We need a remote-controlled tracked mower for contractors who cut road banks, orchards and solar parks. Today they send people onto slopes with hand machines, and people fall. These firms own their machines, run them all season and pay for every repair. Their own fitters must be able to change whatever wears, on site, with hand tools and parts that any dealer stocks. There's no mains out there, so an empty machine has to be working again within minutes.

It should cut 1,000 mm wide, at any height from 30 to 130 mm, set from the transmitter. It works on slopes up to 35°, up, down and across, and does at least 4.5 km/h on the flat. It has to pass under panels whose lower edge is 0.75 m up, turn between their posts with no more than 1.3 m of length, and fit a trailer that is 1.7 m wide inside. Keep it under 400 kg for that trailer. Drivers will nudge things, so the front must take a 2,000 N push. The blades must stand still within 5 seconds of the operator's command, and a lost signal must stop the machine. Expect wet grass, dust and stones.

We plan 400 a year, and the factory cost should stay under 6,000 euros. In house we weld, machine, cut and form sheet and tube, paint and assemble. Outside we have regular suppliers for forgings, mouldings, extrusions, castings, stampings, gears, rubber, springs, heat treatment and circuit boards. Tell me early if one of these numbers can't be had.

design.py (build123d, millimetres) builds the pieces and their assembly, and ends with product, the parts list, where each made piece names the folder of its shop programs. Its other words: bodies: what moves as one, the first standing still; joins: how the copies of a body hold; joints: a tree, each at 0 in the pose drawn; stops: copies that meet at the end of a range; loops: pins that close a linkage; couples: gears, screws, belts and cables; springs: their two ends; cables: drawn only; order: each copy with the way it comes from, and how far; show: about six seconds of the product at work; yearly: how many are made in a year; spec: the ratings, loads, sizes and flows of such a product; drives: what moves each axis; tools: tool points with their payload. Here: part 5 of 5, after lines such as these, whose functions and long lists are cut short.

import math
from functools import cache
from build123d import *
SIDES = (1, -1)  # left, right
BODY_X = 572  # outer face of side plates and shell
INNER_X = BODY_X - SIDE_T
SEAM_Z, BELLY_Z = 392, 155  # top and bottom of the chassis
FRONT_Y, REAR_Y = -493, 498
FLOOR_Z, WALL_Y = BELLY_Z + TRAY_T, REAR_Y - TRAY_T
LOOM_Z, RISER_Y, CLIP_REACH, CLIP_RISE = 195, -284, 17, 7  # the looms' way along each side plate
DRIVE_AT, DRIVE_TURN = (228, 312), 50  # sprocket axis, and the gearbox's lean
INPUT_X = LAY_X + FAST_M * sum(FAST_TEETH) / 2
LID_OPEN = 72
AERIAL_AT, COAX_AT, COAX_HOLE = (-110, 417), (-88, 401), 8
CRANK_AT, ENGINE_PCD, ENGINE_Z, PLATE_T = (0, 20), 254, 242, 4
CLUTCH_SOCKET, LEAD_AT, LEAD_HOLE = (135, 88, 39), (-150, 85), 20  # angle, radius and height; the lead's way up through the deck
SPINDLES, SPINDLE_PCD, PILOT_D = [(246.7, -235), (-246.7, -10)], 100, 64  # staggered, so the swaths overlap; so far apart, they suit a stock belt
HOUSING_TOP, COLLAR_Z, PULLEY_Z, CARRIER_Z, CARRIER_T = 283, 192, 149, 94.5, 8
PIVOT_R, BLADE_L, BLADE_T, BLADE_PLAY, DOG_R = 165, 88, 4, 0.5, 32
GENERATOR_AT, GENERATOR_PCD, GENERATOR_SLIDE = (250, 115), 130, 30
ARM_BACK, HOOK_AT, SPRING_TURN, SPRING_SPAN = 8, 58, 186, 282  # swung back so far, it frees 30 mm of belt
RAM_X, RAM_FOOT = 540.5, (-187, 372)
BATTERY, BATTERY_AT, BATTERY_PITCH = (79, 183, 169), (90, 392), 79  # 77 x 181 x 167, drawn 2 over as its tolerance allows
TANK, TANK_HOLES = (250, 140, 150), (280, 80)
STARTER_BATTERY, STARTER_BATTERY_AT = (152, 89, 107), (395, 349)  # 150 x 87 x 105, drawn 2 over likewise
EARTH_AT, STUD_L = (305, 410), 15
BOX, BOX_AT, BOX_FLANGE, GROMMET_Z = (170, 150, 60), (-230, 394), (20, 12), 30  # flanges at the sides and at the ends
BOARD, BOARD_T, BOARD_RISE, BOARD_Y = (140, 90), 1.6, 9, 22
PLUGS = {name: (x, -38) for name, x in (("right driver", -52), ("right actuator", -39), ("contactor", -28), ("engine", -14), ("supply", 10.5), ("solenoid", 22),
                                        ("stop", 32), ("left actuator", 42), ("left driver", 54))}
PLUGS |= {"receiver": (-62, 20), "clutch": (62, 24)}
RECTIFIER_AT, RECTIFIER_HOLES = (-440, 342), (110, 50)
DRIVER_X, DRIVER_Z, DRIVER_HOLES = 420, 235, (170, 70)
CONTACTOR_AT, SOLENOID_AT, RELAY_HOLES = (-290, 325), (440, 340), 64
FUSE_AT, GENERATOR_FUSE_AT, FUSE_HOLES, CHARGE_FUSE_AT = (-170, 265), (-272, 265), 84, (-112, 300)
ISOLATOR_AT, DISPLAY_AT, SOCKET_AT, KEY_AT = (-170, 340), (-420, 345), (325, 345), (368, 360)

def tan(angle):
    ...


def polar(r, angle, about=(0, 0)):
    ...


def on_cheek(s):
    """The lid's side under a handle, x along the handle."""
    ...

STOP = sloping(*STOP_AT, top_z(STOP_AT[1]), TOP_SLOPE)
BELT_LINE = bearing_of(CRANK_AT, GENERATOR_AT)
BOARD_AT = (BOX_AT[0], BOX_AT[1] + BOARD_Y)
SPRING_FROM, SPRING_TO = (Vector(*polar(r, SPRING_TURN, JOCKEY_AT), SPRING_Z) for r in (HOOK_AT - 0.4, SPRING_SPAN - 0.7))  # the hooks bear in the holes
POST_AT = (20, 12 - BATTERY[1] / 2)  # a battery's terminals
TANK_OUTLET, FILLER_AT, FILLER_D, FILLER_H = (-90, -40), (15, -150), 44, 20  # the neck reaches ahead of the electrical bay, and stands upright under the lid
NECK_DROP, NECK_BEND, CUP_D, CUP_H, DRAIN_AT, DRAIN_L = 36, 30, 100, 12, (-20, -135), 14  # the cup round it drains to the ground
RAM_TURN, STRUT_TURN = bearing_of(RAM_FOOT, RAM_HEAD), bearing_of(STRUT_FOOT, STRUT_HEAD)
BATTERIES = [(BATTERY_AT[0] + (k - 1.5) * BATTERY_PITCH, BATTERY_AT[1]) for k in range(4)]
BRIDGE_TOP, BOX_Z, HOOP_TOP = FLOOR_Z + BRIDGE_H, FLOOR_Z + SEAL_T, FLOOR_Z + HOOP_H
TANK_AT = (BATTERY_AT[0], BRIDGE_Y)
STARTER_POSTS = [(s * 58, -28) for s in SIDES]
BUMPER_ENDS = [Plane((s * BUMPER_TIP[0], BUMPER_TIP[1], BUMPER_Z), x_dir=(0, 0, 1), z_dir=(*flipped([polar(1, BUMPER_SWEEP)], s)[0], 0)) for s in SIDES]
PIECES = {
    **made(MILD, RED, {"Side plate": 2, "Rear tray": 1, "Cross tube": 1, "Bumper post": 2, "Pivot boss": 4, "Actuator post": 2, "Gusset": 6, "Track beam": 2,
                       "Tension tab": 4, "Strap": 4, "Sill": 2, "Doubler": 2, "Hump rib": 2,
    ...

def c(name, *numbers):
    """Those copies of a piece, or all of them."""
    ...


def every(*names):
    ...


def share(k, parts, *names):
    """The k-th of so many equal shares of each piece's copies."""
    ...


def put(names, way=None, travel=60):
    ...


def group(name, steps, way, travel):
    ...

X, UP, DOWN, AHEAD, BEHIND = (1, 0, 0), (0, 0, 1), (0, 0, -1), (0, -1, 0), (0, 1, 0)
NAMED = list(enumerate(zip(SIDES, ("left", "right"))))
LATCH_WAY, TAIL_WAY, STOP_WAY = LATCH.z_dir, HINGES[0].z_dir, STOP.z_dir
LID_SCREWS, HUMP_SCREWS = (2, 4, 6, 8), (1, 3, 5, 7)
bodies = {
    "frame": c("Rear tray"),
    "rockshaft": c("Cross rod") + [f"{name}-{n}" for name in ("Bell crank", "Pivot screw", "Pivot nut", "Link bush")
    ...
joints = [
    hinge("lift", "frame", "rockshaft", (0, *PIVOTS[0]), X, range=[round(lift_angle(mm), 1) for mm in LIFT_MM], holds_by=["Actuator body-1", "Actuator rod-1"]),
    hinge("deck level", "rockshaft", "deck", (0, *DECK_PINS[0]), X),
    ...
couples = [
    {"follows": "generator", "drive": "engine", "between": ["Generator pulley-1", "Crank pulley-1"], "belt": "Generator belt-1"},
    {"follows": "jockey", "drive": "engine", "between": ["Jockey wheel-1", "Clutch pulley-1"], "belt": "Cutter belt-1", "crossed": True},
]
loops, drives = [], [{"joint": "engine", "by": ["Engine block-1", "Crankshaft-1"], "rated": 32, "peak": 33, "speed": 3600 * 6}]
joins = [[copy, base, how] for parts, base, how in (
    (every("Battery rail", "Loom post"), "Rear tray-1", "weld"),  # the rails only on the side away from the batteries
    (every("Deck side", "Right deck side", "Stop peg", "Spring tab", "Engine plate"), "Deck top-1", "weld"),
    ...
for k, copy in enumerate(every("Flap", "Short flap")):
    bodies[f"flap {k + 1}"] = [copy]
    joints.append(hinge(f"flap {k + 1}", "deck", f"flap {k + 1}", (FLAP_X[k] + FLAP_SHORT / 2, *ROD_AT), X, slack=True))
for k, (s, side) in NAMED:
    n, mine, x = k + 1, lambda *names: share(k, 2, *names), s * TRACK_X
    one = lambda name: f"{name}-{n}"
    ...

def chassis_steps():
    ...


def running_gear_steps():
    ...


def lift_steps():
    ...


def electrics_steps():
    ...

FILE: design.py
def body_steps():
    shell = [put("Shell-1"), put("Latch keeper-1", DOWN), put(share(0, 4, "Clinch nut"), (-1, 0, 0)), put(share(1, 4, "Clinch nut"), X),
             *group("hump", [put("Hump-1"), put(c("Strut bracket", 1, 2), DOWN), put(c("Hump rib"), DOWN)], UP, 60), put(every("Stop switch", "Stop button"), STOP_WAY),
             put("Panel nut-3", -STOP_WAY), put("Striker screw-1", STOP_WAY), put(every("Aerial", "Aerial grommet"), X), put("Aerial nut-1", (-1, 0, 0))]
    lid = [put("Lid-1"), put(c("Strut bracket", 3, 4), -LATCH_WAY), put("Vent mesh-1", DOWN), put("Edge trim-1", DOWN, 30),
           put(every("Latch pan", "Latch shaft"), LATCH_WAY, 80), put(c("Latch screw"), LATCH_WAY), put(c("Latch nut"), -LATCH_WAY)]
    for k, (s, _) in NAMED:
        way = on_cheek(s).z_dir
        lid += [put(share(k, 2, "Handle"), way), put(share(k, 2, "Handle screw"), way), put(share(k, 2, "Handle nut"), -way, 20)]
    lid += [put(share(0, 2, "Fixed leaf", "Lid leaf"), TAIL_WAY), put(share(1, 2, "Fixed leaf", "Lid leaf"), TAIL_WAY), put(c("Hinge screw", *LID_SCREWS), TAIL_WAY),
            put(c("Hinge nut", *LID_SCREWS), -TAIL_WAY, 20)]
    shell += [*group("lid", lid, UP, 120), put(c("Hinge screw", *HUMP_SCREWS), TAIL_WAY),
              {"put": c("Hinge nut", *HUMP_SCREWS), "path": [list(TAIL_WAY * -12), [0, -80, 0], [0, 0, -220]]},
              put("Latch tongue-1", -LATCH_WAY, 100), put("Tongue screw-1", -LATCH_WAY, 100)]
    for k, (s, _) in NAMED:
        shell += [{"put": share(k, 2, "Strut tube", "Strut rod"), "path": [[-s * 20, 0, 0], [0, 0, -200]]}, put(share(k, 2, "Strut screw"), (-s, 0, 0), 40),
                  {"put": share(k, 2, "Strut nut"), "path": [[s * 9, 0, 0], [0, 0, -22], [-s * 60, 0, 0], [0, 0, -200]]}]
    steps = [put(every("Fuel tank", "Fuel cap"), UP), put(c("Tank nut"), UP, 200), *group("shell", shell, UP, 200)]
    for k, (s, _) in NAMED:
        steps += [put(share(k, 2, "Strap"), (s, 0, 0), 10), put(share(k, 2, "Strap screw"), (s, 0, 0), 15)]
    bumper = [put("Bumper-1"), put(c("Crush tube"), AHEAD), *[put(copy, end.z_dir) for copy, end in zip(c("Bumper cap"), BUMPER_ENDS)]]
    return steps + [*group("bumper", bumper, AHEAD, 100), put(c("Bumper washer"), AHEAD), put(c("Bumper bolt"), AHEAD)]


def cable(d, colour, corners, on_deck=0):
    """From terminal to terminal through corners that are rounded to 3.5 d; the last `on_deck` corners ride on the deck."""
    points, way = [Vector(p) for p in corners], lambda a, b: (b - a).normalized()
    body = lambda k: "deck" if k >= len(points) - on_deck else "frame"
    through = [[body(0), points[0], way(*points[:2])]]
    for k, (a, b, e) in enumerate(zip(points, points[1:], points[2:]), 1):
        u, v = way(a, b), way(b, e)
        reach = 3.5 * d * tan(u.get_angle(v) / 2)
        through += [[body(k), b - u * reach, u], [body(k), b + v * reach, v]]
    return {"d": d, "finish": f"{colour} rubber", "through": through + [[body(len(points) - 1), points[-1], way(*points[-2:])]]}


# Rails
#   48 V, 80 A running and 160 A peak: four batteries -> 125 A fuse -> isolator -> contactor -> two drivers (16 mm2).
#     The generator (3 x 6 mm2) feeds the rectifier, whose 50 A go in through a 63 A fuse on the batteries' side of the isolator: opened, it leaves the drivers dead.
#     The rectifier reads the sensor in the main fuse's holder, and gives the batteries 6 A at most. The charging socket has a 10 A fuse of its own.
#   12 V, 6 A mowing and 16 A while the lift runs: starter battery -> 20 A fuse -> key switch -> control board. The starter takes 120 A through its solenoid.
#     On the board, a 5 A fuse feeds the stop loop, with all its coils and the drivers' enables, and the throttle servo; a 7.5 A fuse feeds the clutch.
#     The engine's 10 A charging coil has its own lead to that fuse, on the battery's side of the key. With the key off the board is dead:
#     the ignition relay falls back and earths the ignition, the contactor and the clutch drop, and all brakes close.
#   5 V, 0.3 A: regulator on the board -> microcontroller and receiver.
#   Both negatives meet the chassis at the earth stud; the engine's earth lead bonds the deck.
# Loads and inputs
#   Track motors (80 A peak), their Hall sensors and brakes: each from its driver, by a power cable (3 x 6 mm2) and a signal cable. The drivers take speed and direction from the board.
#   Actuators (5 A each, with their own limit switches): two changeover relays each on the board. Starter solenoid, ignition earth and the 12 V throttle servo: outputs of the board.
#   Clutch (4 A): a relay on the board, by a two-core lead (1 mm2). It closes on the transmitter's blade switch, never while the starter runs; without current the blades are braked.
#   Stop button: normally closed, in series with the coils of the contactor, the ignition relay, the clutch relay, the starter solenoid and the four lift relays;
#     opening it drops the drivers, so the brakes close, earths the ignition, brakes the blades and cuts the lift.
#   Radio stop: two switches in series under the coils of the contactor, the ignition relay and the clutch relay. The microcontroller opens one, and the receiver itself the other,
#     on the transmitter's stop or when the signal is lost; the microcontroller reads the line back, and tries both at each start.
# Looms are tied to the loom posts and clipped along the side plates. The stop button's and the aerial's leads have plugs, so the shell lifts off.
# From the last post to the engine, each lead and the fuel hose hangs free in a service loop that lies across the machine; the deck moves 81 mm at most.
# Lugs, their rubber boots, these plugs, the ties and the silicone that seals the looms into the cover's grommets aren't drawn
POST_Z, POST_Y = FLOOR_Z + BATTERY[2] + 8, BATTERY_AT[1] + POST_AT[1]
PLUS_X, MINUS_X = BATTERIES[0][0] - POST_AT[0], BATTERIES[3][0] + POST_AT[0]
STRIP_Y, STRIP_Z, STUD_Y, RUN_Y = WALL_Y - 19, DRIVER_Z + 55, WALL_Y - 24, 292
RECTIFIER_Y, FUEL_Z = RECTIFIER_AT[1] + 45, BRIDGE_TOP + TANK[2] + 12
GENERATOR_PLUG = polar(35, BELT_LINE + 45, GENERATOR_AT)
START_Y, START_Z = STARTER_BATTERY_AT[1] + STARTER_POSTS[0][1], FLOOR_Z + STARTER_BATTERY[2] + 8


def plug(name, ahead=0):
    return BOARD_AT[0] + PLUGS[name][0], BOARD_AT[1] + PLUGS[name][1] - ahead, FLOOR_Z + BOARD_RISE + BOARD_T + 6


def motor_plug(s, x, reach=0):
    return (s * x, *polar(80 + reach, DRIVE_TURN - 90, polar(INPUT_X, DRIVE_TURN, DRIVE_AT)))


def clutch_plug(reach=0):
    angle, radius, high = CLUTCH_SOCKET
    return (*polar(radius + reach, angle, CRANK_AT), PULLEY_Z + high)


def from_board(name, x, z):
    """From a plug on the board, out through a grommet at that offset from the cover's middle."""
    mouth, z = BOX_AT[1] - BOX[1] / 2, BOX_Z + GROMMET_Z + z
    return [plug(name), plug(name, 16), (BOX_AT[0] + x, mouth + 12, z), (BOX_AT[0] + x, RUN_Y + 8, z)]


def along_lip(start, x, z, y=RUN_Y):
    """Up from a grommet, and along the tray's lip to x."""
    return [*start, (start[-1][0], y, z), (x, y, z)]


def along_side(s, aside):
    """Over the tray's lip, under the gearbox and through the clips, to the foot of the riser."""
    x = s * (INNER_X - CLIP_RISE)
    return [(s * 520, RUN_Y, 216 + aside), (x, 262, 212 + aside), (x, 225, LOOM_Z + aside), (x, RISER_Y - aside, LOOM_Z + aside)]


def to_actuator(s):
    return [*along_side(s, -2), (s * (INNER_X - CLIP_RISE), RISER_Y + 2, 364), (s * (RAM_X + 15), *polar(13, RAM_TURN + 90, polar(52, RAM_TURN, RAM_FOOT)))]


cables = [
    *[cable(7, "black", [(a[0] + POST_AT[0] + 6, POST_Y, POST_Z - 4), (b[0] - POST_AT[0] - 6, POST_Y, POST_Z - 4)]) for a, b in zip(BATTERIES, BATTERIES[1:])],
    cable(8, "red", [(PLUS_X, POST_Y, POST_Z), (PLUS_X, POST_Y, 365), (-100, 340, 365), (-100, 478, FUSE_AT[1]), (FUSE_AT[0] + 34, 478, FUSE_AT[1])]),
    cable(8, "red", [(FUSE_AT[0] - 25, WALL_Y - 30, FUSE_AT[1]), (FUSE_AT[0] - 25, 415, FUSE_AT[1]), (ISOLATOR_AT[0] - 15, 415, ISOLATOR_AT[1]),
                     (ISOLATOR_AT[0] - 15, REAR_Y - 45, ISOLATOR_AT[1])]),
    cable(8, "red", [(ISOLATOR_AT[0] + 15, REAR_Y - 45, ISOLATOR_AT[1]), (ISOLATOR_AT[0] + 15, 412, ISOLATOR_AT[1]), (ISOLATOR_AT[0] + 15, 430, 415),
                     (CONTACTOR_AT[0] + 13, STUD_Y, 415), (CONTACTOR_AT[0] + 13, STUD_Y, CONTACTOR_AT[1] + 50)]),
    cable(7, "red", [(CONTACTOR_AT[0] - 13, STUD_Y, CONTACTOR_AT[1] + 50), (CONTACTOR_AT[0] - 13, STUD_Y, 402), (-356, STRIP_Y, 402), (-356, STRIP_Y, STRIP_Z)]),
    cable(7, "red", [(CONTACTOR_AT[0] - 13, STUD_Y, CONTACTOR_AT[1] + 50), (CONTACTOR_AT[0] - 13, STUD_Y, 440), (-90, 490, 440), (-60, 490, 350), (270, 490, 350),
                     (300, 440, 325), (358, STRIP_Y, 325), (358, STRIP_Y, STRIP_Z)]),
    cable(7, "black", [(MINUS_X, POST_Y, POST_Z), (MINUS_X, POST_Y, 360), (272, 330, 360), (290, 410, 322), (368, 430, 318), (368, STRIP_Y, 318),
                       (368, STRIP_Y, STRIP_Z)]),
    cable(7, "black", [(MINUS_X, POST_Y, POST_Z), (MINUS_X, POST_Y, 395), (150, RUN_Y, 395), (-200, RUN_Y, 395), (-260, 330, 318), (-368, 425, 318),
                       (-368, STRIP_Y, 318), (-368, STRIP_Y, STRIP_Z)]),
    *[cable(d, "black", [(s * x, STRIP_Y, STRIP_Z), (s * x, STRIP_Y, 306 + d), motor_plug(s, x, 30), motor_plug(s, x)]) for s in SIDES for d, x in ((14, 386), (5, 398))],
    cable(14, "black", [(-408, RECTIFIER_Y, 174), (-408, 438, 174), (-408, 438, 285), (-345, RUN_Y, 300), (-5, RUN_Y, 300), (-5, 225, 442), (*GENERATOR_PLUG, 442),
                        (*GENERATOR_PLUG, ENGINE_Z + 146)], 2),
    cable(7, "red", [(-465, RECTIFIER_Y, 174), (-465, 416, 174), (-465, 416, 225), (GENERATOR_FUSE_AT[0] - 25, 405, GENERATOR_FUSE_AT[1]),
                     (GENERATOR_FUSE_AT[0] - 25, WALL_Y - 30, GENERATOR_FUSE_AT[1])]),
    cable(7, "red", [(GENERATOR_FUSE_AT[0] + 34, 478, FUSE_AT[1]), (FUSE_AT[0] - 34, 478, FUSE_AT[1])]),
    cable(3, "black", [(-452, RECTIFIER_Y, 174), (-452, 402, 174), (-452, 402, 215), (-330, 395, 240), (FUSE_AT[0], 400, 245), (FUSE_AT[0], 440, FUSE_AT[1]),
                       (FUSE_AT[0], WALL_Y - 30, FUSE_AT[1])]),  # the current sensor's lead
    cable(7, "black", [(-440, RECTIFIER_Y, 174), (-440, 430, 174), (-440, 430, 250), (-430, 400, 318), (-372, 425, 330), (-372, STRIP_Y - 3, 318),
                       (-372, STRIP_Y - 3, STRIP_Z)]),
    cable(7, "black", [(374, STRIP_Y - 3, STRIP_Z), (374, STRIP_Y - 3, 318), (374, 420, 318), (EARTH_AT[0], EARTH_AT[1] + 2, 270),
                       (EARTH_AT[0], EARTH_AT[1] + 2, BELLY_Z + STUD_L)]),
    cable(7, "black", [(STARTER_BATTERY_AT[0] - 60, START_Y, START_Z), (335, START_Y, 310), (305, 385, 292), (EARTH_AT[0], EARTH_AT[1] - 2, 220),
                       (EARTH_AT[0], EARTH_AT[1] - 2, BELLY_Z + STUD_L)]),
    cable(4, "black", [(DISPLAY_AT[0], REAR_Y - 35, DISPLAY_AT[1]), (DISPLAY_AT[0], 440, DISPLAY_AT[1]), (-455, 440, 308), (-455, STRIP_Y, 308),
                       (-455, STRIP_Y, STRIP_Z)]),
    cable(3, "red", [(FUSE_AT[0] + 28, WALL_Y - 30, FUSE_AT[1]), (FUSE_AT[0] + 28, 450, FUSE_AT[1]), (CHARGE_FUSE_AT[0], 455, 316),
                     (CHARGE_FUSE_AT[0], WALL_Y - 22, 316)]),
    cable(3, "red", [(CHARGE_FUSE_AT[0], 484, CHARGE_FUSE_AT[1] + 48), (CHARGE_FUSE_AT[0], 484, 370), (-70, 490, 370), (280, 490, 370), (295, 448, 365),
                     (SOCKET_AT[0], 448, SOCKET_AT[1] + 5), (SOCKET_AT[0], REAR_Y - 30, SOCKET_AT[1] + 5)]),
    cable(3, "black", [(SOCKET_AT[0], REAR_Y - 30, SOCKET_AT[1] - 5), (SOCKET_AT[0], 415, SOCKET_AT[1] - 5), (262, 405, 345), (262, 330, 385),
                       (MINUS_X, POST_Y, 385), (MINUS_X, POST_Y, POST_Z)]),
    cable(7, "red", [(STARTER_BATTERY_AT[0] + 58, START_Y, START_Z), (453, START_Y, 304), (440, 420, 304), (453, 420, 420), (453, STUD_Y, 420),
                     (SOLENOID_AT[0] + 13, STUD_Y, SOLENOID_AT[1] + 50)]),
    cable(7, "red", [(SOLENOID_AT[0] - 13, STUD_Y, SOLENOID_AT[1] + 50), (427, STUD_Y, 420), (420, 420, 420), (420, 420, 315), (330, RUN_Y, 315), (15, RUN_Y, 315),
                     (15, 235, 435), (-240, 200, 435), (-240, -52, ENGINE_Z + 116), (-160, -52, ENGINE_Z + 116)], 3),
    cable(7, "black", [(STARTER_BATTERY_AT[0] - 58, START_Y, START_Z), (337, START_Y, 308), (290, RUN_Y, 295), (225, RUN_Y, 295), (225, 235, 372), (20, 178, 372),
                       (20, 178, 320), (20, CRANK_AT[1] + 110, 320)], 3),
    cable(3, "red", [(403, 346, HOOP_TOP + 22), (403, 346, 326), (320, RUN_Y, 326), (235, RUN_Y, 326), (235, 225, 382), (35, 170, 382), (35, 170, 335),
                     (35, CRANK_AT[1] + 106, 335)], 3),  # from the charging coil
    cable(4, "red", [(STARTER_BATTERY_AT[0] + 56, START_Y, START_Z), (451, START_Y, 318), (428, 344, 320), (426, 347, HOOP_TOP + 22)]),
    cable(4, "red", [(399, 349, HOOP_TOP + 22), (399, 349, 326), (KEY_AT[0] + 5, 430, 335), (KEY_AT[0] + 5, 448, KEY_AT[1]), (KEY_AT[0] + 5, REAR_Y - 30, KEY_AT[1])]),
    cable(4, "red", [*along_lip(from_board("supply", 33, 5), 292, 256), (300, 400, 300), (KEY_AT[0] - 5, 440, KEY_AT[1]), (KEY_AT[0] - 5, REAR_Y - 30, KEY_AT[1])]),
    cable(4, "black", [*along_lip(from_board("supply", 32, 0), 300, 248), (345, RUN_Y, 296), (348, START_Y + 6, 296), (STARTER_BATTERY_AT[0] - 58, START_Y, START_Z)]),
    cable(3, "black", [*along_lip(from_board("solenoid", 40, 7), 290, 240), (296, 410, 240), (400, 425, 296), (440, 425, 340),
                       (SOLENOID_AT[0], WALL_Y - 46, SOLENOID_AT[1])]),
    cable(4, "black", [*along_lip(from_board("left driver", 47, 0), 280, 215), (286, 420, 215), (470, 425, 270), (480, 440, 306), (480, STRIP_Y, 306),
                       (480, STRIP_Y, STRIP_Z)]),
    cable(4, "black", [*along_lip(from_board("right driver", -47, 0), -340, 225), (-400, 410, 260), (-440, 440, 305), (-440, STRIP_Y, 305), (-440, STRIP_Y, STRIP_Z)]),
    cable(3, "black", [*from_board("contactor", -39, 7), (-269, RUN_Y + 8, 260), (CONTACTOR_AT[0], 420, CONTACTOR_AT[1]),
                       (CONTACTOR_AT[0], WALL_Y - 46, CONTACTOR_AT[1])]),
    cable(4, "black", [*along_lip(from_board("left actuator", 43, -6), 470, 222), *to_actuator(1)]),
    cable(4, "black", [*along_lip(from_board("right actuator", -42, -6), -470, 232), *to_actuator(-1)]),
    cable(4, "black", [*along_lip(from_board("stop", 37, -5), 470, 230), *along_side(1, 2), (INNER_X - CLIP_RISE, RISER_Y - 2, 375),
                       (INNER_X - CLIP_RISE, -345, 446), (500, -345, 446), *[STOP.from_local_coords((x, 0, -28)) for x in (40, 10)]]),
    cable(5, "black", [*from_board("engine", -34, -2), (-264, RUN_Y, 280), (-264, 235, 385), (-40, 185, 385), (-40, 185, 340), (-40, CRANK_AT[1] + 105, 340)], 3),
    cable(4, "black", [plug("clutch"), (*plug("clutch")[:2], 203), (BOX_AT[0] + 40, BOX_AT[1] - 30, 203), *from_board("clutch", 40, 0)[2:], (-212, RUN_Y, 285),
                       (-212, 240, 345), (-60, 205, 300), (-90, 175, 240), (LEAD_AT[0], 160, 232), (*LEAD_AT, 232), (*LEAD_AT, clutch_plug()[2]), clutch_plug(25), clutch_plug()], 7),
    cable(2.5, "black", [(BODY_X + 6, AERIAL_AT[0], AERIAL_AT[1] - 22), (BODY_X + 6, AERIAL_AT[0], 372), (BODY_X + 12, COAX_AT[0], 372), (BODY_X + 12, *COAX_AT),
                         (557, *COAX_AT), (557, -55, 370), (557, -55, LOOM_Z),
                         (557, 225, LOOM_Z), (554, 262, 218), (510, RUN_Y, 224), (440, RUN_Y, 272), (-184, RUN_Y, 272), (-184, RUN_Y + 8, 196), (-184, BOX_AT[1] - 65, 196),
                         (-184, BOX_AT[1] - 54, 166), (BOX_AT[0] + 22, BOX_AT[1] - 54, 166)]),
    cable(3, "black", [(BOX_AT[0] - 22, BOX_AT[1] - 54, 166), (-300, BOX_AT[1] - 54, 166), (-306, BOX_AT[1] + 10, 185), plug("receiver")]),
    cable(9, "black", [(TANK_AT[0] + TANK_OUTLET[0], TANK_AT[1] + TANK_OUTLET[1] - 9, FUEL_Z), (TANK_AT[0] + TANK_OUTLET[0], 300, FUEL_Z), (-110, 270, 480),
                       (-110, 195, 470), (170, 185, 470), (170, 70, 483), (170, 10, 368), (165, -70, 323), (130, -140, ENGINE_Z + 96), (130, -180, ENGINE_Z + 96)], 6),  # fuel hose, 250 to spare
    cable(8, "black", [(TANK_AT[0] + DRAIN_AT[0], TANK_AT[1] + DRAIN_AT[1], z) for z in (BRIDGE_TOP + TANK[2] - DRAIN_L, BELLY_Z - 15)]),  # the spill cup's drain hose, open below
]

product = {
    "name": "Remote-controlled tracked mower",
    "yearly": 400,
    "pieces": {name: facts for name, (_, facts) in PIECES.items()},
    "bodies": bodies,
    "joins": joins,
    "joints": joints,
    "loops": loops,
    "couples": couples,
    "drives": drives,
    "stops": [{"joint": "lid", "at": LID_OPEN, "between": ["Strut rod-1", "Strut tube-1"]},
              {"joint": "jockey arm", "at": -ARM_BACK, "between": ["Jockey arm-1", "Stop peg-1"]}],
    "cables": cables,
    "springs": [{"copy": "Jockey spring-1", "from": ["jockey arm", SPRING_FROM], "to": ["deck", SPRING_TO]}],
    "tools": [{"on": copy, "at": [*centre, CARRIER_Z - BLADE_PLAY - BLADE_T], "payload_kg": 0} for copy, centre in zip(c("Blade carrier"), SPINDLES)],
    "order": chassis_steps() + electrics_steps() + running_gear_steps() + lift_steps() + body_steps(),
    "show": [
        {"move": {"lift": -20, "engine": 720}, "seconds": 1.5},
        {"move": {"left track": 360, "right track": 360, "engine": 2520}, "seconds": 2, "steady": True},
        {"move": {"lift": 15, "left track": 540, "right track": 180, "engine": 3240}, "seconds": 1.5},
        {"move": {"latch": 90}, "seconds": 0.3},
        {"move": {"lid": LID_OPEN}, "seconds": 1.2},
    ],
    "spec": {"size": [1500, 1200, 700], "grams": 300000, "volts": 48,
             "loads": [{"joint": "left track", "newton_metres": 227}, {"on": "Bumper-1", "newtons": 2000, "way": BEHIND}]},  # peak torque; both tracks' rated push
}
